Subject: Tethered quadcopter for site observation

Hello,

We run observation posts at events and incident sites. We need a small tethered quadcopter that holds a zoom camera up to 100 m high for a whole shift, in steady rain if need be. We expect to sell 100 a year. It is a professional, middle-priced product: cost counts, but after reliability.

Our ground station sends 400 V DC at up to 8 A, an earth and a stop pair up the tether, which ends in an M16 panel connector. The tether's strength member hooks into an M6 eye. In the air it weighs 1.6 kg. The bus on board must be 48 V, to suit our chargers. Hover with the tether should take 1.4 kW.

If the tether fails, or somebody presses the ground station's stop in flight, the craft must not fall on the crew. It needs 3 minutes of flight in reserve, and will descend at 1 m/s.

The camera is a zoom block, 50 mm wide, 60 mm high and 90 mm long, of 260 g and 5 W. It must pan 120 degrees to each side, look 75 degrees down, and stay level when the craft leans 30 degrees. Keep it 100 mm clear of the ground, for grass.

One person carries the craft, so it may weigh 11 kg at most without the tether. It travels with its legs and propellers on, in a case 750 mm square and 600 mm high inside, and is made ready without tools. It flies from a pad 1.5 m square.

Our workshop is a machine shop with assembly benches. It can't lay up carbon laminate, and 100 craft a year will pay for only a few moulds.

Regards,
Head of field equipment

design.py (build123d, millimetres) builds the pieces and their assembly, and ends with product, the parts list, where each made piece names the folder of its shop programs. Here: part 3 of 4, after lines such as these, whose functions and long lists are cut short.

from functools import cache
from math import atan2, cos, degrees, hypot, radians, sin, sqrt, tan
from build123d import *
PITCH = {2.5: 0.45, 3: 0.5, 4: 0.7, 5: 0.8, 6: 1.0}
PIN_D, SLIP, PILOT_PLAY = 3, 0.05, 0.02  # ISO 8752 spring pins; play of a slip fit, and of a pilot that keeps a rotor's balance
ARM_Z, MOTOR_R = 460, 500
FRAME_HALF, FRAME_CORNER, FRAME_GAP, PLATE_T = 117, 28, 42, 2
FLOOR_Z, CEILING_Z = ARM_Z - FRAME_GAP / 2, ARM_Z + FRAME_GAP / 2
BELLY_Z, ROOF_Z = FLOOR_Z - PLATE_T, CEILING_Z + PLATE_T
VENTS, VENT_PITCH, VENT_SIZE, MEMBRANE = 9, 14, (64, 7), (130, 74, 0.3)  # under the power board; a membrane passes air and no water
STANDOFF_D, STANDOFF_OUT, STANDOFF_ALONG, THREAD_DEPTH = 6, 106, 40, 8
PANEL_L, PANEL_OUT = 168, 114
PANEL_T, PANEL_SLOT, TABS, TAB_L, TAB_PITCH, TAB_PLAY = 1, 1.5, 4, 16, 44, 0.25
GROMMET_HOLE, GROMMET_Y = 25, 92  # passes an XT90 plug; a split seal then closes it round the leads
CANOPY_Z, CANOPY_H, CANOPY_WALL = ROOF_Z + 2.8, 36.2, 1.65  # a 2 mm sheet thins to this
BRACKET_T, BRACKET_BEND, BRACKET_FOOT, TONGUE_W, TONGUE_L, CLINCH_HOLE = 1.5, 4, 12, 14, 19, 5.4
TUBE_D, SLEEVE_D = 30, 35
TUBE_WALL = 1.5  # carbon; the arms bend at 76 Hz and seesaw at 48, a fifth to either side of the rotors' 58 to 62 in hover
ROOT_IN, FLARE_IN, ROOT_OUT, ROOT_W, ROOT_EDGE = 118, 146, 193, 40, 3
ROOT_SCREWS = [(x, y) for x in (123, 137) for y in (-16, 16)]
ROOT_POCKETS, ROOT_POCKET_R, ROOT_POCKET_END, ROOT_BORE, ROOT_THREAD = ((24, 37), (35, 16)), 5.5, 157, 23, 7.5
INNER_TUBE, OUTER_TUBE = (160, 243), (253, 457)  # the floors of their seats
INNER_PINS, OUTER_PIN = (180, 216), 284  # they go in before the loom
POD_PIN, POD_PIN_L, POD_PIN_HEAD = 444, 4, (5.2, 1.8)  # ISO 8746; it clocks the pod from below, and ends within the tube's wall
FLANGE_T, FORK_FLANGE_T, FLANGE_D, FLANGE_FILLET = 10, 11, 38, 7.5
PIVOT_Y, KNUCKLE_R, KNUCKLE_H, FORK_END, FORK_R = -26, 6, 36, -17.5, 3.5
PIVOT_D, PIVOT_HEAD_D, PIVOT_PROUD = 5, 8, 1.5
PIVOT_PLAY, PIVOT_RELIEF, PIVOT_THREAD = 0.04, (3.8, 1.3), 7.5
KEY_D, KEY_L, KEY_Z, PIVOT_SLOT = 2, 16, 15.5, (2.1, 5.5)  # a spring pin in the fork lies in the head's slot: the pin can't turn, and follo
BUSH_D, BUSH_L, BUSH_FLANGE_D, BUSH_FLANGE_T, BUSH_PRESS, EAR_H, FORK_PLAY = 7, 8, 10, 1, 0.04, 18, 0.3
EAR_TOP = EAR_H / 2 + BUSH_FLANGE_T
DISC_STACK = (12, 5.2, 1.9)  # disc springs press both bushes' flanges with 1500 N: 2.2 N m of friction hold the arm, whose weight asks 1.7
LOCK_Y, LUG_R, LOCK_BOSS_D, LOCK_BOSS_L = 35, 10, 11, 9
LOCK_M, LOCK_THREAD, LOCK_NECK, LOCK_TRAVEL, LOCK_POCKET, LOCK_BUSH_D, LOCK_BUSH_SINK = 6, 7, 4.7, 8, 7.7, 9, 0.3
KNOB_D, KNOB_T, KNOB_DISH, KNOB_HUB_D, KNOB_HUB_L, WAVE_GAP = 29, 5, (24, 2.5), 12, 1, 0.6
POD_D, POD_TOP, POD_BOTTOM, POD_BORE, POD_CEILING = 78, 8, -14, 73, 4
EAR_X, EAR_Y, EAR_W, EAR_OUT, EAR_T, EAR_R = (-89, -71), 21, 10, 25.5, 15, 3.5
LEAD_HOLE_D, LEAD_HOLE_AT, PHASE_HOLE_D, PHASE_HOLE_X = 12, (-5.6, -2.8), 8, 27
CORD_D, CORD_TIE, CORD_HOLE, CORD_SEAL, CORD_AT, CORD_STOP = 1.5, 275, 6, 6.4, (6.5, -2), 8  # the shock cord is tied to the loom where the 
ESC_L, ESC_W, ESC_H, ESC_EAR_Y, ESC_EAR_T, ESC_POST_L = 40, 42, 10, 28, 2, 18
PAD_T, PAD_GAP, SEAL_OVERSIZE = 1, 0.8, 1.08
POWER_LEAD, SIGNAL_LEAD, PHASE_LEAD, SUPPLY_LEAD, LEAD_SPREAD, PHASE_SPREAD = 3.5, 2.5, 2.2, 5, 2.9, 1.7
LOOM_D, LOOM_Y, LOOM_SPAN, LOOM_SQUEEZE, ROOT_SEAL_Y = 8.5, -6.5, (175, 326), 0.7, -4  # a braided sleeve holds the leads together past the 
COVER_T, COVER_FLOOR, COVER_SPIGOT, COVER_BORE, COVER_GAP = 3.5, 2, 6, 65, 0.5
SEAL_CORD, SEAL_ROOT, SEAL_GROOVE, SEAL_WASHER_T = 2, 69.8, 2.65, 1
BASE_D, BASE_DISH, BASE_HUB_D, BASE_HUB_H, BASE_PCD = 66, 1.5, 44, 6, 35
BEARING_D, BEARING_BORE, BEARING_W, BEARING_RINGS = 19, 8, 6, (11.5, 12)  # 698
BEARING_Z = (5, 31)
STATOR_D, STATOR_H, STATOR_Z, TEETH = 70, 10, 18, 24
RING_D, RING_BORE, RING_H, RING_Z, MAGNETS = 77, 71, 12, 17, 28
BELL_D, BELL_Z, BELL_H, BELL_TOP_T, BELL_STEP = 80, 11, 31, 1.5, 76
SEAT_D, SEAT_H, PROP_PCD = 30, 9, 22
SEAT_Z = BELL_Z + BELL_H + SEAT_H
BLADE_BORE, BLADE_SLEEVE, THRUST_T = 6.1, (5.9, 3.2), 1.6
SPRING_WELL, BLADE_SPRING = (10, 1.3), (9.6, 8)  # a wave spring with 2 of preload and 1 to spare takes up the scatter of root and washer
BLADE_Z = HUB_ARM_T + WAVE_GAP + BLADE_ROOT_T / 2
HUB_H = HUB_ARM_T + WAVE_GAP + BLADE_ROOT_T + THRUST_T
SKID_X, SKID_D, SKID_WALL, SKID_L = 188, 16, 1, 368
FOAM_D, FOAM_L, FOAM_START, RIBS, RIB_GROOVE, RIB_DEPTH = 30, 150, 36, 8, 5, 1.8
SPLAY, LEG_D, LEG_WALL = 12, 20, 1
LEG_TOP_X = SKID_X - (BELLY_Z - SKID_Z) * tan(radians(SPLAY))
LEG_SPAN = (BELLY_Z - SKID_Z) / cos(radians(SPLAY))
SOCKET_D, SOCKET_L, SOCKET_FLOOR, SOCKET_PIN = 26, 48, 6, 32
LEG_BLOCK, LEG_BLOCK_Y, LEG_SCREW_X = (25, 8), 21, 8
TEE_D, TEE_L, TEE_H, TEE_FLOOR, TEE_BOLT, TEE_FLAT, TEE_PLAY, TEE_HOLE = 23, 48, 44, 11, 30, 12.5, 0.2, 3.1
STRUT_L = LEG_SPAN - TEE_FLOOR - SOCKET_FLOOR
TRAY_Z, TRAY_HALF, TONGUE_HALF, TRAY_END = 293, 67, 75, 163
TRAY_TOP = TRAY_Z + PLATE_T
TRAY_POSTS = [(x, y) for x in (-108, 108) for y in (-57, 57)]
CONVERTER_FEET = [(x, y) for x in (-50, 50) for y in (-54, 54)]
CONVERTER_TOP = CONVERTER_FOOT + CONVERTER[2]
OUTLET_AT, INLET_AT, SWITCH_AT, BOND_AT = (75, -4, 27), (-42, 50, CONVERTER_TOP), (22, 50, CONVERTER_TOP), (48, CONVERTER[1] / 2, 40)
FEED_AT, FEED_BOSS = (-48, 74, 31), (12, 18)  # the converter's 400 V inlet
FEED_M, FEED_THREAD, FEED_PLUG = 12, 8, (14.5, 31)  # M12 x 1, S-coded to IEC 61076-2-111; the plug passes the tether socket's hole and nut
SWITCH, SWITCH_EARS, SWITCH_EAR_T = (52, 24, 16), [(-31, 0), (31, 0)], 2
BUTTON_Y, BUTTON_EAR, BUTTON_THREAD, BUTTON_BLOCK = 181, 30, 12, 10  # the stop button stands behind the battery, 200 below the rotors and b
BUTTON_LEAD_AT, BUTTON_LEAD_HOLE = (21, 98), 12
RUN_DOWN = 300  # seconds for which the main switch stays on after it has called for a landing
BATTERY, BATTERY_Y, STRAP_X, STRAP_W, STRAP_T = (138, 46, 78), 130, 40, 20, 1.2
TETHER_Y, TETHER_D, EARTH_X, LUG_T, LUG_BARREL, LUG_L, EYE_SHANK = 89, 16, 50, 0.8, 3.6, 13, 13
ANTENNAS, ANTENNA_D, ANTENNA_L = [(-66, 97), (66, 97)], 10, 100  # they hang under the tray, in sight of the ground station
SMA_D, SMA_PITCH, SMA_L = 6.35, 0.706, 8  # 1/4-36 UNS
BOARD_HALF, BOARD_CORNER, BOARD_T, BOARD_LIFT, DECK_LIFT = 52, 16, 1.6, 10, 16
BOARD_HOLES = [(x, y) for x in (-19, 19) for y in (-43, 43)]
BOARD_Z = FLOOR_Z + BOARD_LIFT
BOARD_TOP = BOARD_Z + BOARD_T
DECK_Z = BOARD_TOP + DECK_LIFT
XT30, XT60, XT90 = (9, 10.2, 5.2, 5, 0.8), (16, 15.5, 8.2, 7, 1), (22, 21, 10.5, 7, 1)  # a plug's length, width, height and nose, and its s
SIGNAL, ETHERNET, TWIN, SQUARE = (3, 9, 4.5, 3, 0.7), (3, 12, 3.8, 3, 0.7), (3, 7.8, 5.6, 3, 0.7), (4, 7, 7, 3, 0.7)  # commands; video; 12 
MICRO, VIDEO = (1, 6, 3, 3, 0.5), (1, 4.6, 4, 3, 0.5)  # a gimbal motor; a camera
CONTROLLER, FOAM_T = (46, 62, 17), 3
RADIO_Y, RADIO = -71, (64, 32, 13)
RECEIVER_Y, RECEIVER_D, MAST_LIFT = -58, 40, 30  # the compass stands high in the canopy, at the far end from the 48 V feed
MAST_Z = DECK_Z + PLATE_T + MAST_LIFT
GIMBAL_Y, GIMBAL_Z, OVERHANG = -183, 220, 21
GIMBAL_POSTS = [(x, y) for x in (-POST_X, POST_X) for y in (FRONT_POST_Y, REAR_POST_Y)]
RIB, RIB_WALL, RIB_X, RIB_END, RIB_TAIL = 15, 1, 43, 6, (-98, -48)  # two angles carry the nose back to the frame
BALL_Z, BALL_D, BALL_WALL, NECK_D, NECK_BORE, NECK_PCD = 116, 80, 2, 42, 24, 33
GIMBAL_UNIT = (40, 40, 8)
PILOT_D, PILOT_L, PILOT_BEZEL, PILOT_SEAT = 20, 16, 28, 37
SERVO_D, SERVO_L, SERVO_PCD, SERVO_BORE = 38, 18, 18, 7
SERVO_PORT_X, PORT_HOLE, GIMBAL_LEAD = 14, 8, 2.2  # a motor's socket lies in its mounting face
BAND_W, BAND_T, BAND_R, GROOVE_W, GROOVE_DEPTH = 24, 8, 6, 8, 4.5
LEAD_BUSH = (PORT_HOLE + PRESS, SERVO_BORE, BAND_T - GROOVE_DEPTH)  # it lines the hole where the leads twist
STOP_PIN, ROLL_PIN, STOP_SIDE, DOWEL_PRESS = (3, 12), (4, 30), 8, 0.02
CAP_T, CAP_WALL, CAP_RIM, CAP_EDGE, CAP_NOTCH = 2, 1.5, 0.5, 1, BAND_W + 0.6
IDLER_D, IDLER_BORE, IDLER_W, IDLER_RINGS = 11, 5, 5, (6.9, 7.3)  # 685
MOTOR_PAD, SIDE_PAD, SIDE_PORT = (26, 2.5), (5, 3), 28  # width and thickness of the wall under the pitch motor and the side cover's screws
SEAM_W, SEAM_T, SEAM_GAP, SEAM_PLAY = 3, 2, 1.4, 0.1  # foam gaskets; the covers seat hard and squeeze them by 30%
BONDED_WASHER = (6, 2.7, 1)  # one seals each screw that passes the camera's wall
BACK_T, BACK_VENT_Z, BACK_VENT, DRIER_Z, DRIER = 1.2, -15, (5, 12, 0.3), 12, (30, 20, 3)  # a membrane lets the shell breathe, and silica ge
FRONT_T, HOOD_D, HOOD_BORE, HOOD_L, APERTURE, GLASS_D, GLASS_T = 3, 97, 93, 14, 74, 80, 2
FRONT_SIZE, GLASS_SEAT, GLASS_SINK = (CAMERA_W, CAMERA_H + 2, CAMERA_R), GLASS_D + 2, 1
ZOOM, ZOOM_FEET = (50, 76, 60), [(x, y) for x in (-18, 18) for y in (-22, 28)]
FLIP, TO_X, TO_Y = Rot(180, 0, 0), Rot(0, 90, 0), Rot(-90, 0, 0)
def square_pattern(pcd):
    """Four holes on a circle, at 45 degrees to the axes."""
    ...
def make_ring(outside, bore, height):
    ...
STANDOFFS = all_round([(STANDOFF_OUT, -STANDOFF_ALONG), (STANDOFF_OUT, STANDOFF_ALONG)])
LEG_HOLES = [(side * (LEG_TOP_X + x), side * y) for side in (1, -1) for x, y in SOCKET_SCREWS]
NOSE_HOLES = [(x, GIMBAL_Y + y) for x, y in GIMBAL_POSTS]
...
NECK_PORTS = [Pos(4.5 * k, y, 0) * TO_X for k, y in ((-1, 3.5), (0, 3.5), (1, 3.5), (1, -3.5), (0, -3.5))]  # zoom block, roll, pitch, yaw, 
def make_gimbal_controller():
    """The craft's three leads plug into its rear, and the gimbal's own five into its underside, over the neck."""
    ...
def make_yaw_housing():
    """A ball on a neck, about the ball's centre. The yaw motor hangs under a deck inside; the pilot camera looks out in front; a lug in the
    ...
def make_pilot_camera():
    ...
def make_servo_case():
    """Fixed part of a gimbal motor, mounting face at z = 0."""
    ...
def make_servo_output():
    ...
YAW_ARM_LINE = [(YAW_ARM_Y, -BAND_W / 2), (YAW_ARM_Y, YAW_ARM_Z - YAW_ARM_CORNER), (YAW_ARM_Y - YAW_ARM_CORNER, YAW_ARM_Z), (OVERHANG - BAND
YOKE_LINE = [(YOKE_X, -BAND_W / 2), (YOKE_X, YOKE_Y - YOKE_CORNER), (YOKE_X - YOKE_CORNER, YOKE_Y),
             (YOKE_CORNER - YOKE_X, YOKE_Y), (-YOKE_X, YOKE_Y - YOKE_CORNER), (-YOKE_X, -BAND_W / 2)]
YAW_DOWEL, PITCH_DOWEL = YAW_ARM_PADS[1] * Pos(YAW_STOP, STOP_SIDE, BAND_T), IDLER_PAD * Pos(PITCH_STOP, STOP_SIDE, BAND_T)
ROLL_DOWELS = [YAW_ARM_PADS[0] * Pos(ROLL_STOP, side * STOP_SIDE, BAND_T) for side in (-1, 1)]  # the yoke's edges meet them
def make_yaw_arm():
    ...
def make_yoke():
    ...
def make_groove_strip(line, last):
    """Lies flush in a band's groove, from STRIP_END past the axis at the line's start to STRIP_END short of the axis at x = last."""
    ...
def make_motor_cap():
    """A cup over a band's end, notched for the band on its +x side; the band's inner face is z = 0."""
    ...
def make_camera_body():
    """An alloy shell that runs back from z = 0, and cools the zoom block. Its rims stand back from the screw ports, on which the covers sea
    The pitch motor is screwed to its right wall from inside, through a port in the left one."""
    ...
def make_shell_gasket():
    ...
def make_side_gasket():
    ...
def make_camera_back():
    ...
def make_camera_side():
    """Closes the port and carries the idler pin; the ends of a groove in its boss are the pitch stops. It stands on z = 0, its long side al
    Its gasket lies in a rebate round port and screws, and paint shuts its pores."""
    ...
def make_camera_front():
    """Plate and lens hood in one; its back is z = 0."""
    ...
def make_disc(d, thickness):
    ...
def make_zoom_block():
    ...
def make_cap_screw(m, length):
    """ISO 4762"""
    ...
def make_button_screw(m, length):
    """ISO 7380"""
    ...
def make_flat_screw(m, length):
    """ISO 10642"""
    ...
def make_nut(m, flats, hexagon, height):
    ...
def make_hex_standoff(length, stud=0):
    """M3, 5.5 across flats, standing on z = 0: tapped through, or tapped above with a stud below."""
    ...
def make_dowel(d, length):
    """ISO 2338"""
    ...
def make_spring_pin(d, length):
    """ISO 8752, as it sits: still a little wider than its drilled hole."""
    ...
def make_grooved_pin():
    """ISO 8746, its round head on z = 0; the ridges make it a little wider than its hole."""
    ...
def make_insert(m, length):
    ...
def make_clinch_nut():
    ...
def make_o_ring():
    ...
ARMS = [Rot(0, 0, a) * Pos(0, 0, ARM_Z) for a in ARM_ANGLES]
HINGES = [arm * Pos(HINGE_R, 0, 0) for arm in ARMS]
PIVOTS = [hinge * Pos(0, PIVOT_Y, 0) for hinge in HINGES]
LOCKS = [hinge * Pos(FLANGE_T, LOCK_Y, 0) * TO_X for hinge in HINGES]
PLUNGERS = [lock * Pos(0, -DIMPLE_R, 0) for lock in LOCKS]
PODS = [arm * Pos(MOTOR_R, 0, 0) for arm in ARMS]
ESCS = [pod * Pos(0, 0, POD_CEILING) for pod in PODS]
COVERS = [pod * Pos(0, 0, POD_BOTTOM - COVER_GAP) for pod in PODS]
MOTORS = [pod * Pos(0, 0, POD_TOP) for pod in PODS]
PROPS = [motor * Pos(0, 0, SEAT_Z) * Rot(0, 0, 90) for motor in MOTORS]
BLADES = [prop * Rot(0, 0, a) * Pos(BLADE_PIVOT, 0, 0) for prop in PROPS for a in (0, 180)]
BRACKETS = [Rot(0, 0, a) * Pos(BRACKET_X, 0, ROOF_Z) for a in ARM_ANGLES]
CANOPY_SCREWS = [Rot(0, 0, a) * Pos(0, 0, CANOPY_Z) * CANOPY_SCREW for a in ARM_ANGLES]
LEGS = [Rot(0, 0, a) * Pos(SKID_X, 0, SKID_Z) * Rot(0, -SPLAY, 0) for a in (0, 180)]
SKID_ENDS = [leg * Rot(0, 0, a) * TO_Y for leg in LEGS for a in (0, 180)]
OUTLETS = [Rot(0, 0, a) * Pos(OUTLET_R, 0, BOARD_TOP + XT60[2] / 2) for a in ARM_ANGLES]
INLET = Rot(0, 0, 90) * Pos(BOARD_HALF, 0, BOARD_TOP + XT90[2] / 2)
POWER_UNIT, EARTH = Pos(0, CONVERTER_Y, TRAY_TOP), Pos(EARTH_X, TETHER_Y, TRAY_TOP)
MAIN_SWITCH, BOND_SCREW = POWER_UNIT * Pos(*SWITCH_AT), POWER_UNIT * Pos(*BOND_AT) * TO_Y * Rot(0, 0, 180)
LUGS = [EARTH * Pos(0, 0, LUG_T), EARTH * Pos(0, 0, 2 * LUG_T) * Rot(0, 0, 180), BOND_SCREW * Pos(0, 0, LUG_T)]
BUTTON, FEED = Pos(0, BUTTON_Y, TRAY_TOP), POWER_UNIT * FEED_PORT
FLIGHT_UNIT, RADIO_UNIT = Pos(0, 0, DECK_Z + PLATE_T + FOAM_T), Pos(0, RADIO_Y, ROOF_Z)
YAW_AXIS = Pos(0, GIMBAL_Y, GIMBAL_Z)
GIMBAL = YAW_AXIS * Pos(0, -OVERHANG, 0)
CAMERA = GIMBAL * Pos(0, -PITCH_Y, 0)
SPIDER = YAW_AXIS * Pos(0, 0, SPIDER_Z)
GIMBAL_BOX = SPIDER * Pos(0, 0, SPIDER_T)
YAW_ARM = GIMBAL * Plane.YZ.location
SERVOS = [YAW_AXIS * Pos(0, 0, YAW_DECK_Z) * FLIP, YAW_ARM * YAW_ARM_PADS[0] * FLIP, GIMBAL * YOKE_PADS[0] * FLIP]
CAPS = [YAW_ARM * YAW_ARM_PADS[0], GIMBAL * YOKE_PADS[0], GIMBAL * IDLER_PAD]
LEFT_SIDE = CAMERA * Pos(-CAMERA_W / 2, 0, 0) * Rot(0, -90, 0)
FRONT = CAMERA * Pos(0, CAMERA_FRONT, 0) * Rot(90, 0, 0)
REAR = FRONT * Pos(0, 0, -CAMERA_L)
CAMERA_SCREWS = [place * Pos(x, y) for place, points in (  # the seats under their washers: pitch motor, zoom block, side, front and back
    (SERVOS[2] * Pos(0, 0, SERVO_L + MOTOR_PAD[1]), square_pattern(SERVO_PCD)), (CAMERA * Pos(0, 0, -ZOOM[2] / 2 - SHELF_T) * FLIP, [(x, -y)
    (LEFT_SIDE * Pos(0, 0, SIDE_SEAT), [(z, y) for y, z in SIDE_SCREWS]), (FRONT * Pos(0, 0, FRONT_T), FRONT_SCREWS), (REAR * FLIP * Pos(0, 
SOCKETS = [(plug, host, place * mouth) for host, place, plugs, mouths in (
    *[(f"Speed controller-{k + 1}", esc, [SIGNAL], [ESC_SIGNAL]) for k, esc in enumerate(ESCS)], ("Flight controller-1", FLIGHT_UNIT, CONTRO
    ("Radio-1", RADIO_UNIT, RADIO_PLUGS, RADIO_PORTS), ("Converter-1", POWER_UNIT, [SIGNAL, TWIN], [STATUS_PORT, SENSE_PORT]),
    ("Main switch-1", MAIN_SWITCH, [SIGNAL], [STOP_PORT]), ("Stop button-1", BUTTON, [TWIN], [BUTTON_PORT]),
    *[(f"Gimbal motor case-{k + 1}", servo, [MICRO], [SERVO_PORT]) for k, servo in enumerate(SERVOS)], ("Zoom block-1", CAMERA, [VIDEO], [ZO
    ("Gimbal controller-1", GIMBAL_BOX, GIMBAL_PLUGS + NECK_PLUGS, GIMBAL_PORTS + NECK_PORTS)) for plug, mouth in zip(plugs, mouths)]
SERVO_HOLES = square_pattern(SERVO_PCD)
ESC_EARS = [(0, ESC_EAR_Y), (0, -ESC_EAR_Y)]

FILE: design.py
EARS = [(x, y) for x in EAR_X for y in (-EAR_Y, EAR_Y)]


def spots(places, points=((0, 0),), z=0, turn=Pos()):
    """The given points, at height z, in each of the places."""
    return [place * Pos(x, y, z) * turn for place in places for x, y in points]


def copies(piece, *where, **how):
    return [place * piece for place in spots(*where, **how)]


def sockets(size):
    """The host and the mouth of each socket for this plug."""
    return [(host, mouth) for plug, host, mouth in SOCKETS if plug == size]


def small_plugs(size):
    return copies(make_plug(size), [mouth for _, mouth in sockets(size)])


def tapped(m, points, z, depth):
    return [{"male": False, "d": m, "pitch": PITCH[m], "from": [x, y, z], "to": [x, y, z + depth]} for x, y in points]


def stud(m, pitch, z, length):
    return [{"male": True, "d": m, "pitch": pitch, "from": [0, 0, z], "to": [0, 0, z - length]}]


def point(place, *at):
    return [round(v, 3) for v in (place * Pos(*at)).position]


def way(place, *along):
    return [round(v, 5) for v in ((place * Pos(*along)).position - place.position).normalized()]


def each(name, k, count=1):
    """The names of the k-th set of count copies."""
    return [f"{name}-{k * count + i + 1}" for i in range(count)]


def one(name, k=0):
    return f"{name}-{k + 1}"


def put(names, place=None, along=(0, 0, 1), travel=30):
    step = {"put": [names] if isinstance(names, str) else names}
    return {**step, "from": way(place, *along), "travel": travel} if place else step


def plugged(names, mouth, size):
    """Plugs that go up into a pod, and then along into their sockets."""
    return {"put": names, "path": [[round(v * (size[3] + 1), 3) for v in way(mouth, 1, 0, 0)], [0, 0, -25]]}


def out_of(body, mouth, size=SIGNAL, pin=0):
    """The station of a cable that leaves the tail of a plug."""
    return body, mouth, (size[0], pin, 0), (1, 0, 0)


def into(body, mouth, size=SIGNAL, pin=0):
    return body, mouth, (size[0], pin, 0), (-1, 0, 0)


def route(d, finish, *stations):
    """A cable through (body, place, point, direction) stations."""
    return {"d": d, "finish": finish, "through": [[body, point(place, *at), way(place, *along)] for body, place, at, along in stations]}


if __name__ == "__main__":
    HERE = Pos()
    root_screw, m3x8, m3x6 = make_cap_screw(3, 8), make_button_screw(3, 8), make_button_screw(3, 6)
    m3_nut, m25x8, m25x12 = make_nut(3, 5.5, 2.4, 4), make_button_screw(2.5, 8), make_button_screw(2.5, 12)
    assembly = Compound(children=[
        Pos(0, 0, BELLY_Z) * make_bottom_plate(),  # Bottom plate-1
        Pos(0, 0, CEILING_Z) * make_top_plate(),  # Top plate-1
        *copies(make_side_panel(), [Rot(0, 0, 90 * k) for k in range(4)], [(PANEL_OUT - PANEL_T / 2, 0)], ARM_Z, Plane.YZ.location),  # Side panel
        *copies(make_nose_rib(), [Pos(0, RIB_Y) * Rot(0, 0, a) for a in (0, 180)], [(RIB_X, 0)], BELLY_Z, TO_Y),  # Nose rib
        *copies(make_button_screw(3, 10), [HERE], RIB_HOLES, FLOOR_Z),  # Rib screw
        *copies(m3_nut, [HERE], RIB_HOLES, POST_TOP, FLIP),  # Rib nut
        *copies(make_frame_standoff(), [HERE], STANDOFFS, FLOOR_Z),  # Frame standoff
        *copies(m3x8, [HERE], STANDOFFS, BELLY_Z, FLIP),  # Standoff screw, thread lock
        *copies(m3x8, [HERE], STANDOFFS, ROOF_Z),  # Standoff screw, thread lock
        Pos(0, GROMMET_Y, BELLY_Z) * make_grommet(REAR_LEADS),  # Rear grommet-1
        Pos(0, -GROMMET_Y, BELLY_Z) * make_grommet(FRONT_LEADS),  # Front grommet-1
        Pos(0, 0, FLOOR_Z) * make_pad(*MEMBRANE),  # Vent membrane-1
        Pos(0, 0, ROOF_Z) * make_canopy_gasket(),  # Canopy gasket-1
        Pos(0, 0, CANOPY_Z) * make_canopy(),  # Canopy-1
        *copies(make_canopy_bracket(), BRACKETS),  # Canopy bracket
        *copies(make_clinch_nut(), BRACKETS, turn=BRACKET_NUT * FLIP),  # Clinch nut
        *copies(make_ring(9, 4.3, 0.8), CANOPY_SCREWS),  # Canopy washer
        *copies(make_button_screw(4, 8), CANOPY_SCREWS, z=0.8),  # Canopy screw
        *copies(make_root_block(), ARMS, [(ROOT_IN, 0)]),  # Root block
        *copies(root_screw, ARMS, ROOT_SCREWS, BELLY_Z - ARM_Z, FLIP),  # Root screw, thread lock
        *copies(root_screw, ARMS, ROOT_SCREWS[:2], ROOF_Z - ARM_Z + BRACKET_T),  # Root screw, thread lock
        *copies(root_screw, ARMS, ROOT_SCREWS[2:], ROOF_Z - ARM_Z),  # Root screw, thread lock

        *copies(make_cable_bush(ROOT_BORE, INNER_TUBE[0] - ROOT_POCKET_END + 1, [(d, z, y + ROOT_SEAL_Y) for d, y, z in ARM_LEADS]), ARMS, [(ROOT_POCKET_END, 0)], 0, Rot(0, -90, 0)),  # Root grommet
        *copies(make_inner_tube(), ARMS, [(INNER_TUBE[0], 0)]),  # Inner tube
        *copies(make_outer_tube(), ARMS, [(OUTER_TUBE[0], 0)]),  # Outer tube
        *copies(make_spring_pin(PIN_D, SLEEVE_D), ARMS, [(x, 0) for x in (*INNER_PINS, OUTER_PIN)], -SLEEVE_D / 2),  # Arm pin
        *copies(make_grooved_pin(), ARMS, [(POD_PIN, 0)], -SLEEVE_D / 2, FLIP),  # Pod pin
        *copies(make_inner_hinge(), HINGES),  # Inner hinge
        *copies(make_outer_hinge(), HINGES),  # Outer hinge
        *copies(make_hinge_bush(), [p * side for p in PIVOTS for side in (HERE, FLIP)], z=EAR_H / 2),  # Hinge bush
        *copies(make_hinge_pin(), PIVOTS, z=EAR_TOP),  # Hinge pin
        *copies(make_spring_pin(KEY_D, KEY_L), PIVOTS, [((KNUCKLE_R - FORK_FLANGE_T - KEY_L) / 2, 0)], KEY_Z, TO_X),  # Hinge key
        *copies(make_ring(*DISC_STACK), PIVOTS, z=-KNUCKLE_H / 2, turn=FLIP),  # Hinge spring
        *copies(make_nut(5, 8, 4.7, 6.2), PIVOTS, z=-KNUCKLE_H / 2 - DISC_STACK[2], turn=FLIP),  # Hinge nut
        *copies(make_lock_bush(), LOCKS, z=-FLANGE_T - FORK_FLANGE_T),  # Lock bush
        *copies(make_lock_screw(), LOCKS, z=WAVE_GAP),  # Lock screw
        *copies(make_plunger_case(), PLUNGERS),  # Plunger case
        *copies(make_plunger_ball(), PLUNGERS, z=PLUNGER_BALL_Z),  # Plunger ball
        *copies(make_ring(12, 6.4, 0.5), LOCKS),  # Lock washer
        *copies(make_motor_pod(), PODS),  # Motor pod
        *copies(make_cap_screw(3, 20), PODS, EARS, EAR_T / 2),  # Clamp screw
        *copies(m3_nut, PODS, EARS, -EAR_T / 2, FLIP),  # Clamp nut
        *copies(make_cable_bush(LEAD_HOLE_D, 7, [(d, z, y) for d, y, z in ARM_LEADS]), PODS, [(OUTER_TUBE[1] - MOTOR_R, LEAD_HOLE_AT[0])], LEAD_HOLE_AT[1], Rot(0, -90, 0)),  # Arm grommet
        *copies(make_cable_bush(CORD_SEAL, 5, [(CORD_D, 0, 0)]), PODS, [(OUTER_TUBE[1] - MOTOR_R, CORD_AT[0])], CORD_AT[1], Rot(0, -90, 0)),  # Cord grommet
        *copies(make_cord_stop(), PODS, [(CORD_STOP_X, CORD_AT[0])], CORD_AT[1], TO_X),  # Cord stop
        *copies(make_cable_bush(PHASE_HOLE_D, BASE_DISH + POD_TOP - POD_CEILING, PHASE_LEADS), MOTORS, [(PHASE_HOLE_X, 0)], BASE_DISH),  # Motor grommet
        *copies(make_pad(ESC_L, ESC_W - 4, PAD_T), PODS, z=POD_CEILING - PAD_T),  # Thermal pad
        *copies(make_speed_controller(), ESCS),  # Speed controller
        *copies(make_plug(XT30), ESCS, turn=ESC_POWER),  # Pod plug
        *copies(make_bullet(), [esc * mouth for esc in ESCS for mouth in ESC_PHASES]),  # Motor plug
        *copies(make_hex_standoff(ESC_POST_L, 6), PODS, ESC_EARS, POD_CEILING - ESC_EAR_T, FLIP),  # Pod standoff
        *copies(make_pod_cover(), COVERS),  # Pod cover
        *copies(make_o_ring(), COVERS, z=SEAL_Z),  # Pod seal
        *copies(make_ring(7, 3, SEAL_WASHER_T), COVERS, ESC_EARS, 0.1 - COVER_T, FLIP),  # Sealing washer
        *copies(m3x8, COVERS, ESC_EARS, 0.2 - COVER_T - SEAL_WASHER_T, FLIP),  # Cover screw
        *copies(make_motor_base(), MOTORS),  # Motor base
        *copies(make_flat_screw(4, 10), PODS, square_pattern(BASE_PCD), POD_CEILING, FLIP),  # Motor screw, thread lock
        *copies(make_ring(BEARING_D, BEARING_RINGS[1], BEARING_W), [m * Pos(0, 0, z) for m in MOTORS for z in BEARING_Z]),  # Motor bearing outer
        *copies(make_ring(BEARING_RINGS[0], BEARING_BORE, BEARING_W), [m * Pos(0, 0, z) for m in MOTORS for z in BEARING_Z]),  # Motor bearing inner
        *copies(make_bearing_spacer(), MOTORS, z=BEARING_Z[1] - SPACER_L),  # Bearing spacer
        *copies(make_shaft_spacer(), MOTORS, z=BEARING_Z[0] + BEARING_W),  # Shaft spacer
        *copies(make_stator(), MOTORS, z=STATOR_Z),  # Motor stator
        *copies(make_magnet_ring(), MOTORS, z=RING_Z),  # Magnet ring
        *copies(make_motor_bell(), MOTORS, z=BELL_Z),  # Motor bell
        *copies(make_motor_shaft(), MOTORS, z=SEAT_Z),  # Motor shaft
        *copies(make_ring(18.8, 15.5, WAVE_GAP), MOTORS, z=BEARING_Z[0] + BEARING_W),  # Preload washer
        *copies(make_ring(10, 5.3, 1), MOTORS, z=BEARING_Z[0] - 1),  # Shaft washer
        *copies(make_button_screw(5, 10), MOTORS, z=BEARING_Z[0] - 1, turn=FLIP),  # Shaft screw, thread lock
        *copies(make_propeller_hub(), PROPS),  # Propeller hub
        *copies(make_clamp_plate(), PROPS, z=HUB_H),  # Clamp plate
        *copies(make_button_screw(3, 20), PROPS, square_pattern(PROP_PCD), HUB_H + PLATE_T),  # Propeller screw, thread lock
        *copies(make_blade_ccw(), BLADES[0:2] + BLADES[4:6], z=BLADE_Z),  # Blade CCW
        *copies(make_blade_cw(), BLADES[2:4] + BLADES[6:8], z=BLADE_Z),  # Blade CW
        *copies(make_pivot_sleeve(), BLADES, z=WELL_Z),  # Pivot sleeve
        *copies(make_ring(*BLADE_SPRING, SPRING_WELL[1] + WAVE_GAP), BLADES, z=WELL_Z),  # Friction washer
        *copies(make_ring(12, 6.4, THRUST_T), BLADES, z=HUB_H - THRUST_T),  # Thrust washer
        *copies(make_ring(7, 3.2, 0.5), [blade * Pos(0, 0, z) for blade in BLADES for z in (HUB_H + PLATE_T, -0.5)]),  # Pivot washer
        *copies(make_button_screw(3, 20), BLADES, z=HUB_H + PLATE_T + 0.5),  # Pivot screw
        *copies(m3_nut, BLADES, z=-0.5, turn=FLIP),  # Pivot nut
        *copies(make_leg_socket(), LEGS, z=LEG_SPAN),  # Leg socket
        *copies(make_leg_block(), [HERE], [(x, y) for x in (LEG_TOP_X, -LEG_TOP_X) for y in (-LEG_BLOCK_Y, LEG_BLOCK_Y)], FLOOR_Z),  # Leg block
        *copies(make_cap_screw(4, 55), [HERE], LEG_HOLES, ROOF_Z),  # Leg screw, thread lock
        *copies(make_leg_strut(), LEGS, z=TEE_FLOOR, turn=Rot(0, -90, 0)),  # Leg strut
        *copies(make_spring_pin(PIN_D, SOCKET_D), LEGS, [(-SOCKET_D / 2, 0)], LEG_SPAN - SOCKET_PIN, TO_X),  # Leg pin
        *copies(make_skid_tee(), LEGS),  # Skid tee
        *copies(make_skid_tube(), LEGS, [(0, -SKID_L / 2)], turn=Plane.YZ.location),  # Skid tube
        *copies(make_button_screw(3, 30), [leg * Pos(0, 0, z) * TO_X for leg in LEGS for z in (0, TEE_BOLT)], z=TEE_FLAT),  # Tee screw
        *copies(m3_nut, [leg * Pos(0, 0, z) * TO_X for leg in LEGS for z in (0, TEE_BOLT)], z=-TEE_FLAT, turn=FLIP),  # Tee nut
        *copies(make_skid_sleeve(), SKID_ENDS, z=FOAM_START),  # Skid sleeve
        *copies(make_tray_post(), [HERE], TRAY_POSTS, TRAY_TOP),  # Tray post
        *copies(make_button_screw(4, 10), [HERE], TRAY_POSTS, FLOOR_Z),  # Tray screw, thread lock
        *copies(make_button_screw(4, 10), [HERE], TRAY_POSTS + TRAY_HOLES, TRAY_Z, FLIP),  # Tray screw, thread lock
        Pos(0, 0, TRAY_Z) * make_tray(),  # Tray-1
        Pos(0, 0, TRAY_Z) * FLIP * make_tether_eye(),  # Tether eye-1
        Pos(0, 0, TRAY_TOP) * make_nut(6, 10, 5.2, 7),  # Eye nut-1
        Pos(0, TETHER_Y, TRAY_Z) * FLIP * make_tether_socket(),  # Tether socket-1
        Pos(0, TETHER_Y, TRAY_TOP) * make_nut(TETHER_D, 19, 3, 3),  # Socket nut-1
        BUTTON * make_stop_button(),  # Stop button-1
        BUTTON * Pos(0, 0, -PLATE_T) * FLIP * make_nut(TETHER_D, 19, 3, 3),  # Button nut-1
        Pos(*BUTTON_LEAD_AT, TRAY_TOP) * make_cable_bush(BUTTON_LEAD_HOLE, 4, [(SIGNAL_LEAD, 0, 0)]),  # Tray grommet-1
        *copies(make_antenna(), [HERE], ANTENNAS, TRAY_Z),  # Antenna
        *copies(make_nut(SMA_D, 8, 2, 2), [HERE], ANTENNAS, TRAY_TOP),  # Antenna nut
        EARTH * Pos(0, 0, -PLATE_T) * FLIP * make_button_screw(4, 12),  # Earth screw-1
        *copies(make_ring(8, 4.3, LUG_T), [EARTH, BOND_SCREW]),  # Earth washer
        *copies(make_earth_lug(), LUGS),  # Earth lug
        EARTH * Pos(0, 0, 3 * LUG_T) * make_nut(4, 7, 3.2, 5),  # Earth nut-1
        BOND_SCREW * Pos(0, 0, 2 * LUG_T) * make_button_screw(4, 8),  # Bonding screw-1
        POWER_UNIT * make_converter(),  # Converter-1
        FEED * make_feed_plug(),  # Feed plug-1
        MAIN_SWITCH * make_main_switch(),  # Main switch-1
        *copies(m3x8, [MAIN_SWITCH], SWITCH_EARS, SWITCH_EAR_T),  # Switch screw, thread lock
        Pos(0, BATTERY_Y, TRAY_TOP) * make_battery_pad(),  # Battery pad-1
        Pos(0, BATTERY_Y, TRAY_TOP + PLATE_T) * make_battery(),  # Backup battery-1
        *copies(make_battery_strap(), [HERE], [(-STRAP_X, BATTERY_Y), (STRAP_X, BATTERY_Y)], TRAY_Z),  # Battery strap
        *copies(make_plug(XT90), [POWER_UNIT * mouth for mouth in SUPPLY_PORTS] + [INLET]),  # Supply plug
        *copies(make_hex_standoff(BOARD_LIFT), [HERE], BOARD_HOLES, FLOOR_Z),  # Board standoff
        *copies(make_hex_standoff(DECK_LIFT, 6), [HERE], BOARD_HOLES, BOARD_TOP),  # Deck standoff
        *copies(m3x6, [HERE], BOARD_HOLES, BELLY_Z, FLIP),  # Board screw, thread lock
        *copies(m3x6, [HERE], DECK_HOLES, DECK_Z + PLATE_T),  # Board screw, thread lock
        *copies(m3x6, [HERE], MAST_HOLES, MAST_Z + PLATE_T),  # Board screw, thread lock
        *copies(make_hex_standoff(MAST_LIFT, 6), [HERE], MAST_HOLES, DECK_Z + PLATE_T),  # Mast standoff
        Pos(0, 0, BOARD_Z) * make_power_board(),  # Power board-1
        INLET * make_socket(XT90),  # Supply socket-1
        *copies(make_socket(XT60), OUTLETS),  # Arm socket
        *copies(make_plug(XT60), OUTLETS),  # Arm plug
        Pos(0, 0, DECK_Z) * make_avionics_deck(),  # Avionics deck-1
        Pos(0, 0, DECK_Z + PLATE_T) * make_damping_pad(),  # Damping pad-1
        FLIGHT_UNIT * make_cased_unit(CONTROLLER, CONTROLLER_PLUGS, CONTROLLER_PORTS),  # Flight controller-1
        Pos(0, 0, MAST_Z) * make_receiver_deck(),  # Receiver deck-1
        Pos(0, RECEIVER_Y, MAST_Z + PLATE_T) * make_receiver(),  # Satellite receiver-1
        RADIO_UNIT * make_cased_unit(RADIO, RADIO_PLUGS, RADIO_PORTS, RADIO_JACKS),  # Radio-1
        *small_plugs(SIGNAL),  # Signal plug
        *small_plugs(ETHERNET),  # Ethernet plug
        *small_plugs(TWIN),  # Twin plug
        *small_plugs(SQUARE),  # Gimbal supply plug
        *small_plugs(MICRO),  # Gimbal plug
        *small_plugs(VIDEO),  # Camera plug
        *copies(make_gimbal_post(), [HERE], NOSE_HOLES, POST_TOP),  # Gimbal post
        *copies(make_button_screw(3, 10), [HERE], NOSE_HOLES, FLOOR_Z),  # Post screw, thread lock
        *copies(m3x6, [HERE], NOSE_HOLES, POST_TOP - POST_L - 0.8, FLIP),  # Damper screw, thread lock
        *copies(make_ring(15, 3.2, 0.8), [HERE], NOSE_HOLES, POST_TOP - POST_L - 0.8),  # Damper washer
        *copies(make_damper(), [SPIDER], GIMBAL_POSTS),  # Damper
        SPIDER * make_damper_plate(),  # Damper plate-1
        GIMBAL_BOX * make_gimbal_controller(),  # Gimbal controller-1
        *copies(make_button_screw(3, 16), [GIMBAL_BOX], square_pattern(NECK_PCD), GIMBAL_UNIT[2]),  # Neck screw
        *copies(make_insert(3, 6), [SPIDER], square_pattern(NECK_PCD)),  # Neck insert
        YAW_AXIS * Pos(0, 0, BALL_Z) * make_yaw_housing(),  # Yaw housing-1
        YAW_AXIS * Pos(0, -PILOT_SEAT, BALL_Z) * Rot(90, 0, 0) * make_pilot_camera(),  # Pilot camera-1
        *copies(make_servo_case(), SERVOS),  # Gimbal motor case
        *copies(make_servo_output(), SERVOS),  # Gimbal motor output
        YAW_ARM * make_yaw_arm(),  # Yaw arm-1
        GIMBAL * make_yoke(),  # Yoke-1
        *copies(make_dowel(*STOP_PIN), [YAW_ARM * YAW_DOWEL * Pos(0, 0, -BAND_T), GIMBAL * PITCH_DOWEL * FLIP]),  # Stop pin
        *copies(make_dowel(*ROLL_PIN), [YAW_ARM * place for place in ROLL_DOWELS], turn=FLIP),  # Roll stop pin
        *copies(make_ring(*LEAD_BUSH), CAPS[:2]),  # Lead bush
        YAW_ARM * make_groove_strip(YAW_ARM_LINE, OVERHANG),  # Yaw strip-1
        *copies(make_groove_strip(YOKE_LINE, 0), [GIMBAL, GIMBAL * Rot(0, 180, 0)]),  # Yoke strip
        *copies(make_motor_cap(), CAPS),  # Motor cap
        *copies(make_button_screw(2.5, 14), CAPS[:2], SERVO_HOLES, BAND_T + CAP_T),  # Cap screw
        *copies(m25x12, SERVOS[:2], SERVO_HOLES, SERVO_L + BAND_T),  # Arm screw
        *copies(m25x8, SERVOS[:1], SERVO_HOLES, -3, FLIP),  # Gimbal screw
        *copies(m25x8, CAPS[2:], SERVO_HOLES, BAND_T + CAP_T),  # Gimbal screw
        *copies(make_ring(*BONDED_WASHER), CAMERA_SCREWS),  # Camera washer
        *copies(m25x8, CAMERA_SCREWS, z=BONDED_WASHER[2]),  # Camera screw
        CAPS[2] * Pos(0, 0, 1) * make_ring(IDLER_D, IDLER_RINGS[1], IDLER_W),  # Idler bearing outer-1
        CAPS[2] * Pos(0, 0, 1) * make_ring(IDLER_RINGS[0], IDLER_BORE, IDLER_W),  # Idler bearing inner-1
        CAPS[2] * Pos(0, 0, -14) * make_dowel(IDLER_BORE, 20),  # Idler pin-1
        FRONT * make_camera_body(),  # Camera body-1
        *copies(make_shell_gasket(), [FRONT * Pos(0, 0, -SEAM_T), REAR]),  # Shell gasket
        REAR * Pos(0, 0, -BACK_T) * make_camera_back(),  # Camera back-1
        REAR * Pos(0, BACK_VENT_Z) * make_disc(*BACK_VENT[1:]),  # Camera vent-1
        REAR * Pos(0, DRIER_Z) * make_pad(*DRIER),  # Desiccant-1
        SERVOS[2] * Pos(0, 0, SERVO_L + MOTOR_PAD[1]) * make_cable_bush(SERVO_BORE, 2 * MOTOR_PAD[1], [(GIMBAL_LEAD, 0, 0)]),  # Camera grommet-1
        LEFT_SIDE * Pos(0, 0, SEAM_GAP - SEAM_T) * make_side_gasket(),  # Side gasket-1
        LEFT_SIDE * make_camera_side(),  # Camera side-1
        FRONT * make_camera_front(),  # Camera front-1
        FRONT * Pos(0, 0, FRONT_T - GLASS_SINK) * make_disc(GLASS_D, GLASS_T),  # Camera window-1
        CAMERA * make_zoom_block(),  # Zoom block-1
    ])

    AL, HARD_AL, STEEL, BRONZE = "aluminium 6061-T6", "aluminium 7075-T6", "stainless steel 303", "phosphor bronze"
    CARBON, GREY, DARK, JET, BLACK = "#55585d anodised aluminium", "#6e7278 anodised aluminium", "#3a3c40 anodised aluminium", "#1c1d1f anodised aluminium", "#222325 plastic"
    made = {
        "Bottom plate": (HARD_AL, CARBON), "Top plate": (HARD_AL, CARBON), "Side panel": (HARD_AL, JET), "Frame standoff": (AL, DARK), "Nose rib": ("aluminium 6063-T6", DARK),
        "Canopy": ("ASA", "#f0f3f8 plastic"), "Canopy gasket": ("foam", "black foam"), "Canopy bracket": ("aluminium 5052-H32", DARK),
        "Root block": (AL, DARK), "Inner hinge": (HARD_AL, GREY), "Outer hinge": (HARD_AL, GREY),
        "Hinge bush": (BRONZE, "bronze"), "Hinge pin": ("stainless steel 420", "stainless steel"), "Lock screw": (STEEL, "stainless steel"), "Lock bush": (BRONZE, "bronze"),
        "Motor pod": (AL, GREY), "Pod cover": ("PC", "#a9acb0 plastic"), "Motor base": (AL, DARK), "Bearing spacer": (AL, "aluminium"), "Shaft spacer": (AL, "aluminium"),
        "Motor bell": (AL, "#8f949b anodised aluminium"), "Motor shaft": (STEEL, "stainless steel"),
        "Propeller hub": (HARD_AL, GREY), "Clamp plate": (HARD_AL, GREY), "Pivot sleeve": (STEEL, "stainless steel"),
        "Blade CCW": ("PA6-GF30", "#3c4044 plastic"), "Blade CW": ("PA6-GF30", "#3c4044 plastic"),
        "Leg block": (AL, DARK), "Leg socket": (AL, DARK), "Skid tee": ("PA12", BLACK), "Skid sleeve": ("foam", "black foam"),
        "Tray": (HARD_AL, CARBON), "Tray post": (AL, GREY), "Battery pad": ("silicone", "black rubber"),
        "Power board": ("FR4", "green"), "Avionics deck": (HARD_AL, CARBON), "Receiver deck": (HARD_AL, CARBON), "Damping pad": ("foam", "black foam"),
        "Gimbal post": (AL, DARK), "Damper plate": (HARD_AL, DARK), "Yaw housing": ("PA12", "#35373a plastic"), "Yaw arm": (AL, DARK), "Yoke": (AL, DARK),
        "Motor cap": (AL, DARK), "Camera body": ("aluminium 6063-T6", JET), "Camera side": ("PA12", "#222325 paint"), "Camera front": (AL, JET), "Camera back": (HARD_AL, JET),
        "Shell gasket": ("foam", "black foam"), "Side gasket": ("foam", "black foam"),
    }
    # Every screw and stud without a lock nut is set with medium thread lock, but those in the PC cover and the ASA canopy have a nylon patch
    standard = {
        "Standoff screw, thread lock": "ISO7380 M3x8", "Clinch nut": "CLINCH M4", "Canopy washer": "NYLON M4", "Canopy screw": "ISO7380 M4x8", "Root screw, thread lock": "ISO4762 M3x8",
        "Hinge nut": "ISO7040 M5", "Lock washer": "DIN137 M6", "Clamp screw": "ISO4762 M3x20", "Clamp nut": "ISO10511 M3",
        "Pod seal": "ORING 69x2", "Cover screw": "ISO7380 M3x8", "Motor screw, thread lock": "ISO10642 M4x10", "Motor bearing outer": "BEARING 698",
        "Motor bearing inner": "BEARING 698", "Shaft washer": "ISO7089 M5", "Shaft screw, thread lock": "ISO7380 M5x10",
        "Propeller screw, thread lock": "ISO7380 M3x20", "Thrust washer": "NYLON M6", "Pivot screw": "ISO7380 M3x20", "Pivot washer": "ISO7089 M3", "Rib screw": "ISO7380 M3x10", "Rib nut": "ISO10511 M3",
        "Pivot nut": "ISO10511 M3", "Leg screw, thread lock": "ISO4762 M4x55", "Earth screw": "ISO7380 M4x12", "Earth nut": "ISO10511 M4", "Tee screw": "ISO7380 M3x30", "Tee nut": "ISO10511 M3",
        "Tray screw, thread lock": "ISO7380 M4x10", "Eye nut": "ISO7040 M6", "Board screw, thread lock": "ISO7380 M3x6", "Post screw, thread lock": "ISO7380 M3x10", "Neck screw": "ISO7380 M3x16",
        "Neck insert": "INSERT M3x6", "Cap screw": "ISO7380 M2.5x14", "Arm screw": "ISO7380 M2.5x12", "Gimbal screw": "ISO7380 M2.5x8",
        "Camera screw": "ISO7380 M2.5x8", "Idler bearing outer": "BEARING 685", "Idler bearing inner": "BEARING 685", "Idler pin": "ISO2338 5x20",
        "Stop pin": "ISO2338 3x12", "Roll stop pin": "ISO2338 4x30", "Damper screw, thread lock": "ISO7380 M3x6", "Bonding screw": "ISO7380 M4x8", "Switch screw, thread lock": "ISO7380 M3x8",
    }
    MOTOR = "frameless brushless outrunner motor 7010, 24 teeth, 28 poles of N42SH, 150 rpm/V, 48 V 800 W, 16 A continuous and 24 A peak, sensorless"
    SERVO = "hollow-shaft brushless gimbal motor 3510, 12 V 9 W, with bearings and 14-bit magnetic encoder"
    PLUNGER = "press-in spring ball plunger 6 x 7, stainless, ball 5, stroke 1.6, 18 to 26 N"
    YELLOW = "#e8a317 plastic"

    def unit(name, material, finish, grams, threads=None, **more):
        return {"bought": name, "material": material, "finish": finish, "grams": grams, **({"threads": threads} if threads else {}), **more}

    def carbon_tube(d, wall, length, finish):
        """Stock tube, bought cut to length; its cross holes are drilled at assembly, through those of its sockets."""
        grams = radians(180) * (d - wall) * wall * length * 1.55 / 1000
        return unit(f"roll-wrapped carbon tube {d} x {d - 2 * wall:g}, 120 GPa along it, cut to {length:.0f}", "carbon fibre", finish, round(grams, 1))

    pieces = {name: {"folder": name.lower().replace(" ", "_"), "material": material, "finish": finish} for name, (material, finish) in made.items()}
    pieces.update({name: {"bought": size} for name, size in standard.items()})
    pieces.update({
        "Motor stator": unit(MOTOR, "copper", "copper", 140),
        "Magnet ring": unit(MOTOR, "steel", "nickel", 55),
        "Inner tube": carbon_tube(TUBE_D, TUBE_WALL, INNER_TUBE[1] - INNER_TUBE[0], "#6e7278 plastic"),
        "Outer tube": carbon_tube(TUBE_D, TUBE_WALL, OUTER_TUBE[1] - OUTER_TUBE[0], "#6e7278 plastic"),
        "Leg strut": carbon_tube(LEG_D, LEG_WALL, STRUT_L, "#6e7278 plastic"),
        "Skid tube": carbon_tube(SKID_D, SKID_WALL, SKID_L, "#3a3c40 plastic"),
        "Pod pin": unit("round-head grooved pin ISO 8746 3 x 4", "stainless steel", "stainless steel", 0.4),
        "Hinge key": unit("slotted spring pin ISO 8752 2 x 16", "stainless steel", "stainless steel", 0.25),
        "Arm pin": unit("slotted spring pin ISO 8752 3 x 35", "stainless steel", "stainless steel", 1.2),
        "Leg pin": unit("slotted spring pin ISO 8752 3 x 26", "stainless steel", "stainless steel", 0.9),
        "Plunger case": unit(PLUNGER, "stainless steel", "stainless steel", 0.6),
        "Plunger ball": unit(PLUNGER, "stainless steel", "stainless steel", 0.5),
        "Hinge spring": unit("three nested disc springs 12 x 5.2 x 0.6, free height 2.15, 1500 N", "stainless steel", "stainless steel", 1.3),
        "Earth washer": unit("serrated lock washer DIN 6798 A 4.3", "stainless steel", "stainless steel", 0.2),
        "Earth lug": unit("crimp ring terminal M4 for 1 mm2", "copper", "tin", 0.6),
        "Preload washer": unit("wave spring washer 15.5 x 18.8, free height 1.6, 30 N", "stainless steel", "stainless steel", 0.2),
        "Friction washer": unit("crest-to-crest wave spring for a 10 bore, free height 4, solid 0.8, 35 N", "stainless steel", "stainless steel", 0.2),
        "Sealing washer": unit("rubber sealing washer 3 x 7 x 1", "rubber EPDM", "black rubber", 0.05),
        "Arm grommet": unit("split flanged three-way cable seal for a 12 hole", "rubber EPDM", "black rubber", 0.8),
        "Cord grommet": unit("split flanged cable seal for a 6 hole and a 1.5 cord", "rubber EPDM", "black rubber", 0.2),
        "Cord stop": unit("stopper bead 8 for 1.5 shock cord", "PA6", BLACK, 0.3),
        "Tray grommet": unit("split flanged cable seal for a 12 hole and a 2.5 lead", "rubber EPDM", "black rubber", 0.7),
        "Camera grommet": unit("split flanged cable seal for a 7 hole and a 2.2 lead", "rubber EPDM", "black rubber", 0.3),
        "Camera washer": unit("bonded sealing washer M2.5, 2.7 x 6 x 1, stainless with an NBR lip", "stainless steel", "stainless steel", 0.15),
        "Camera vent": unit("self-adhesive waterproof ePTFE vent 12", "PET", "black fabric", 0.05),
        "Desiccant": unit("self-adhesive silica gel pad 30 x 20 x 3", "fabric", "white fabric", 1.5),
        "Yaw strip": unit("rubber strip 8 x 1, cut from the roll", "rubber EPDM", "black rubber", 1.3),
        "Yoke strip": unit("rubber strip 8 x 1, cut from the roll", "rubber EPDM", "black rubber", 1.2),
        "Root grommet": unit("split flanged three-way cable seal for a 23 hole", "rubber EPDM", "black rubber", 2.5),
        "Motor grommet": unit("split flanged three-way cable seal for an 8 hole", "rubber EPDM", "black rubber", 0.3),
        "Speed controller": unit("potted brushless speed controller 80 V 40 A, freewheeling, with navigation lamp", "aluminium", BLACK, 42),
        "Pod plug": unit("XT30 cable plug 30 A", "PA6", YELLOW, 1),
        "Motor plug": unit("sleeved bullet plug 3.5 mm 40 A", "brass", BLACK, 0.6),
        "Signal plug": unit("keyed latching signal plug 3 A", "PA6", "white plastic", 0.2),
        "Ethernet plug": unit("keyed latching flat plug for two Ethernet pairs", "PA6", "blue plastic", 0.2),
        "Twin plug": unit("keyed latching two-pole plug 30 V 3 A", "PA6", BLACK, 0.2),
        "Gimbal supply plug": unit("keyed latching square two-pole plug 100 V 5 A", "PA6", "red plastic", 0.4),
        "Gimbal plug": unit("keyed flat micro plug, 8 ways, 1 A", "PA6", "white plastic", 0.1),
        "Camera plug": unit("keyed two-row micro plug, 8 ways, 1 A", "PA6", BLACK, 0.1),
        "Thermal pad": unit("thermal pad 40 x 38 x 1", "silicone", "light blue rubber", 4),
        "Pod standoff": unit("hex standoff M3 x 18 male-female", "aluminium", "aluminium", 1.3, stud(3, 0.5, 0, 6) + tapped(3, [(0, 0)], ESC_POST_L, -THREAD_DEPTH)),
        "Board standoff": unit("hex standoff M3 x 10 female-female", "aluminium", "aluminium", 0.6, tapped(3, [(0, 0)], 0, BOARD_LIFT)),
        "Deck standoff": unit("hex standoff M3 x 16 male-female", "aluminium", "aluminium", 1.1, stud(3, 0.5, 0, 6) + tapped(3, [(0, 0)], DECK_LIFT, -THREAD_DEPTH)),
        "Mast standoff": unit("hex standoff M3 x 30 male-female", "aluminium", "aluminium", 2.1, stud(3, 0.5, 0, 6) + tapped(3, [(0, 0)], MAST_LIFT, -THREAD_DEPTH)),
        "Rear grommet": unit("split six-way sealing grommet for a 25 hole in 2 mm sheet", "rubber EPDM", "black rubber", 3.4),
        "Front grommet": unit("split three-way sealing grommet for a 25 hole in 2 mm sheet", "rubber EPDM", "black rubber", 3.6),
        "Vent membrane": unit("self-adhesive waterproof ePTFE vent membrane 130 x 74 on a polyester backing", "PET", "black fabric", 1.5),
        "Tether eye": unit("eye bolt DIN 580 M6, stainless", "stainless steel", "stainless steel", 24, stud(6, 1, 0, EYE_SHANK)),
        "Tether socket": unit("round panel socket M16, IP67, 2 poles, earth and a stop pair, 600 V 10 A, with moulded leads", "brass", "nickel", 18, stud(TETHER_D, 1, 0, 14)),
        **{name: unit("panel nut M16 x 1", "brass", "nickel", 3, [{"male": False, "d": TETHER_D, "pitch": 1, "from": [0, 0, 0], "to": [0, 0, 3]}]) for name in ("Socket nut", "Button nut")},
        "Feed plug": unit("M12 power plug, S-coded, 630 V 12 A, IP67, with socket contacts, moulded onto the tether socket's lead", "plastic", "orange plastic", 13,
                          [{"male": False, "d": FEED_M, "pitch": 1, "from": [0, 0, 0], "to": [0, 0, FEED_THREAD]}]),
        "Converter": unit("isolated tether DC converter 400 V to 48 V 3000 W with M12 power inlet, fan, fuse, charger, status output and a battery input that shares the peaks", "aluminium", DARK, 1000,
                          tapped(4, CONVERTER_FEET, 0, 9) + tapped(3, SWITCH_HOLES, CONVERTER_TOP, -THREAD_DEPTH)
                          + [{"male": False, "d": 4, "pitch": PITCH[4], "from": BOND_AT, "to": point(Pos(*BOND_AT), 0, -THREAD_DEPTH, 0)},
                             {"male": True, "d": FEED_M, "pitch": 1, "from": FEED_AT, "to": point(FEED_PORT, 0, 0, FEED_THREAD)}]),
        "Main switch": unit("potted solid-state main switch 80 V 120 A with precharge, on button, two supervised stop loops (one instant, one delayed in flight), "
                            f"in-flight and off inputs, status output and {RUN_DOWN} s run-down timer, with moulded leads", "aluminium", BLACK, 55),
        "Stop button": unit("latching mushroom stop button 16 mm, IP65, twist to release, 30 V 1 A opening contact with end resistors", "plastic", "red plastic", 14, stud(TETHER_D, 1, 0, BUTTON_THREAD)),
        "Antenna": unit("stub antenna 2.4 GHz with SMA bulkhead and RG316 lead", "plastic", BLACK, 11, stud(SMA_D, SMA_PITCH, SMA_L, SMA_L)),
        "Antenna nut": unit("SMA panel nut 1/4-36", "brass", "nickel", 0.4, [{"male": False, "d": SMA_D, "pitch": SMA_PITCH, "from": [0, 0, 0], "to": [0, 0, 2]}]),
        "Backup battery": unit("lithium polymer battery 12S 44.4 V 3.3 Ah 30C with protection board and thermistor", "plastic", "#26282c plastic", 1000),
        "Battery strap": unit("hook-and-loop battery strap 20 x 300", "fabric", "black fabric", 6),
        "Supply plug": unit("XT90 cable plug 90 A", "PA6", YELLOW, 8),
        "Supply socket": unit("XT90PW board socket 90 A", "PA6", YELLOW, 8),
        "Arm socket": unit("XT60PW board socket 60 A", "PA6", YELLOW, 4),
        "Arm plug": unit("XT60 cable plug 60 A", "PA6", YELLOW, 4),
        "Flight controller": unit("cased flight controller 5 V 3 W with gyros, accelerometers and barometer", "plastic", "#33363b plastic", 60),
        "Satellite receiver": unit("GNSS receiver with antenna and compass, 5 V 0.5 W", "plastic", BLACK, 25),
        "Radio": unit("data and video radio with Ethernet port and two SMA jacks, 12 V 5 W", "plastic", "#33363b plastic", 45),
        "Damper": unit("hollow gimbal damper ball 20 mm with a screw-down floor, 60 Shore A", "silicone", "black rubber", 3.2),
        "Lead bush": unit("cable bush of PTFE tube 8 x 7, 3.5 long", "PTFE", "white plastic", 0.1),
        "Damper washer": unit("wide washer 3.2 x 15 x 0.8", "stainless steel", "stainless steel", 1),
        "Gimbal controller": unit("cased three-axis gimbal controller 48 V 36 W with 100 V step-down stage and Ethernet switch", "aluminium", BLACK, 22),
        "Pilot camera": unit("round pilot camera with Ethernet, 12 V 1 W", "plastic", "#55585c plastic", 10),
        "Gimbal motor case": unit(SERVO, "aluminium", DARK, 40, tapped(2.5, SERVO_HOLES, 0, 5.5)),
        "Gimbal motor output": unit(SERVO, "aluminium", DARK, 28, tapped(2.5, SERVO_HOLES, SERVO_L, -5)),
        "Camera window": unit("coated glass window 80 x 2", "glass", "#060608 glass", 25),
        "Zoom block": unit("30x zoom camera block with inertial sensor and Ethernet, 12 V 5 W", "aluminium", BLACK, 260, tapped(2.5, ZOOM_FEET, -ZOOM[2] / 2, 5.5)),
    })
    pieces["Lock screw"]["threads"] = stud(LOCK_M, PITCH[LOCK_M], -LOCK_NECK_L, LOCK_THREAD)
    pieces["Lock bush"]["threads"] = tapped(LOCK_M, [(0, 0)], -LOCK_BOSS_L, LOCK_BOSS_L + LOCK_BUSH_L)
    pieces["Outer hinge"]["threads"] = [{"male": False, "d": LOCK_M, "pitch": PITCH[LOCK_M], "from": [LOCK_POCKET, LOCK_Y, 0], "to": [FLANGE_T, LOCK_Y, 0]}]
    pieces["Hinge pin"]["threads"] = stud(PIVOT_D, PITCH[PIVOT_D], PIVOT_THREAD - PIVOT_L, PIVOT_THREAD)

    X, Y, Z, BACK, FORE, UNDER = (1, 0, 0), (0, 1, 0), (0, 0, 1), (-1, 0, 0), (0, -1, 0), (0, 0, -1)
    bodies, joins, joints, stops, followers, drives, cables = {"frame": ["Bottom plate-1"]}, [], [], [], [], [], []
    aside, props_on = [], []
    flight_ports, radio_ports, gimbal_ports, neck_ports = ([place * mouth for mouth in mouths] for place, mouths in (
        (FLIGHT_UNIT, CONTROLLER_PORTS), (RADIO_UNIT, RADIO_PORTS), (GIMBAL_BOX, GIMBAL_PORTS), (GIMBAL_BOX, NECK_PORTS)))
    POLES = ("black rubber", "red rubber")
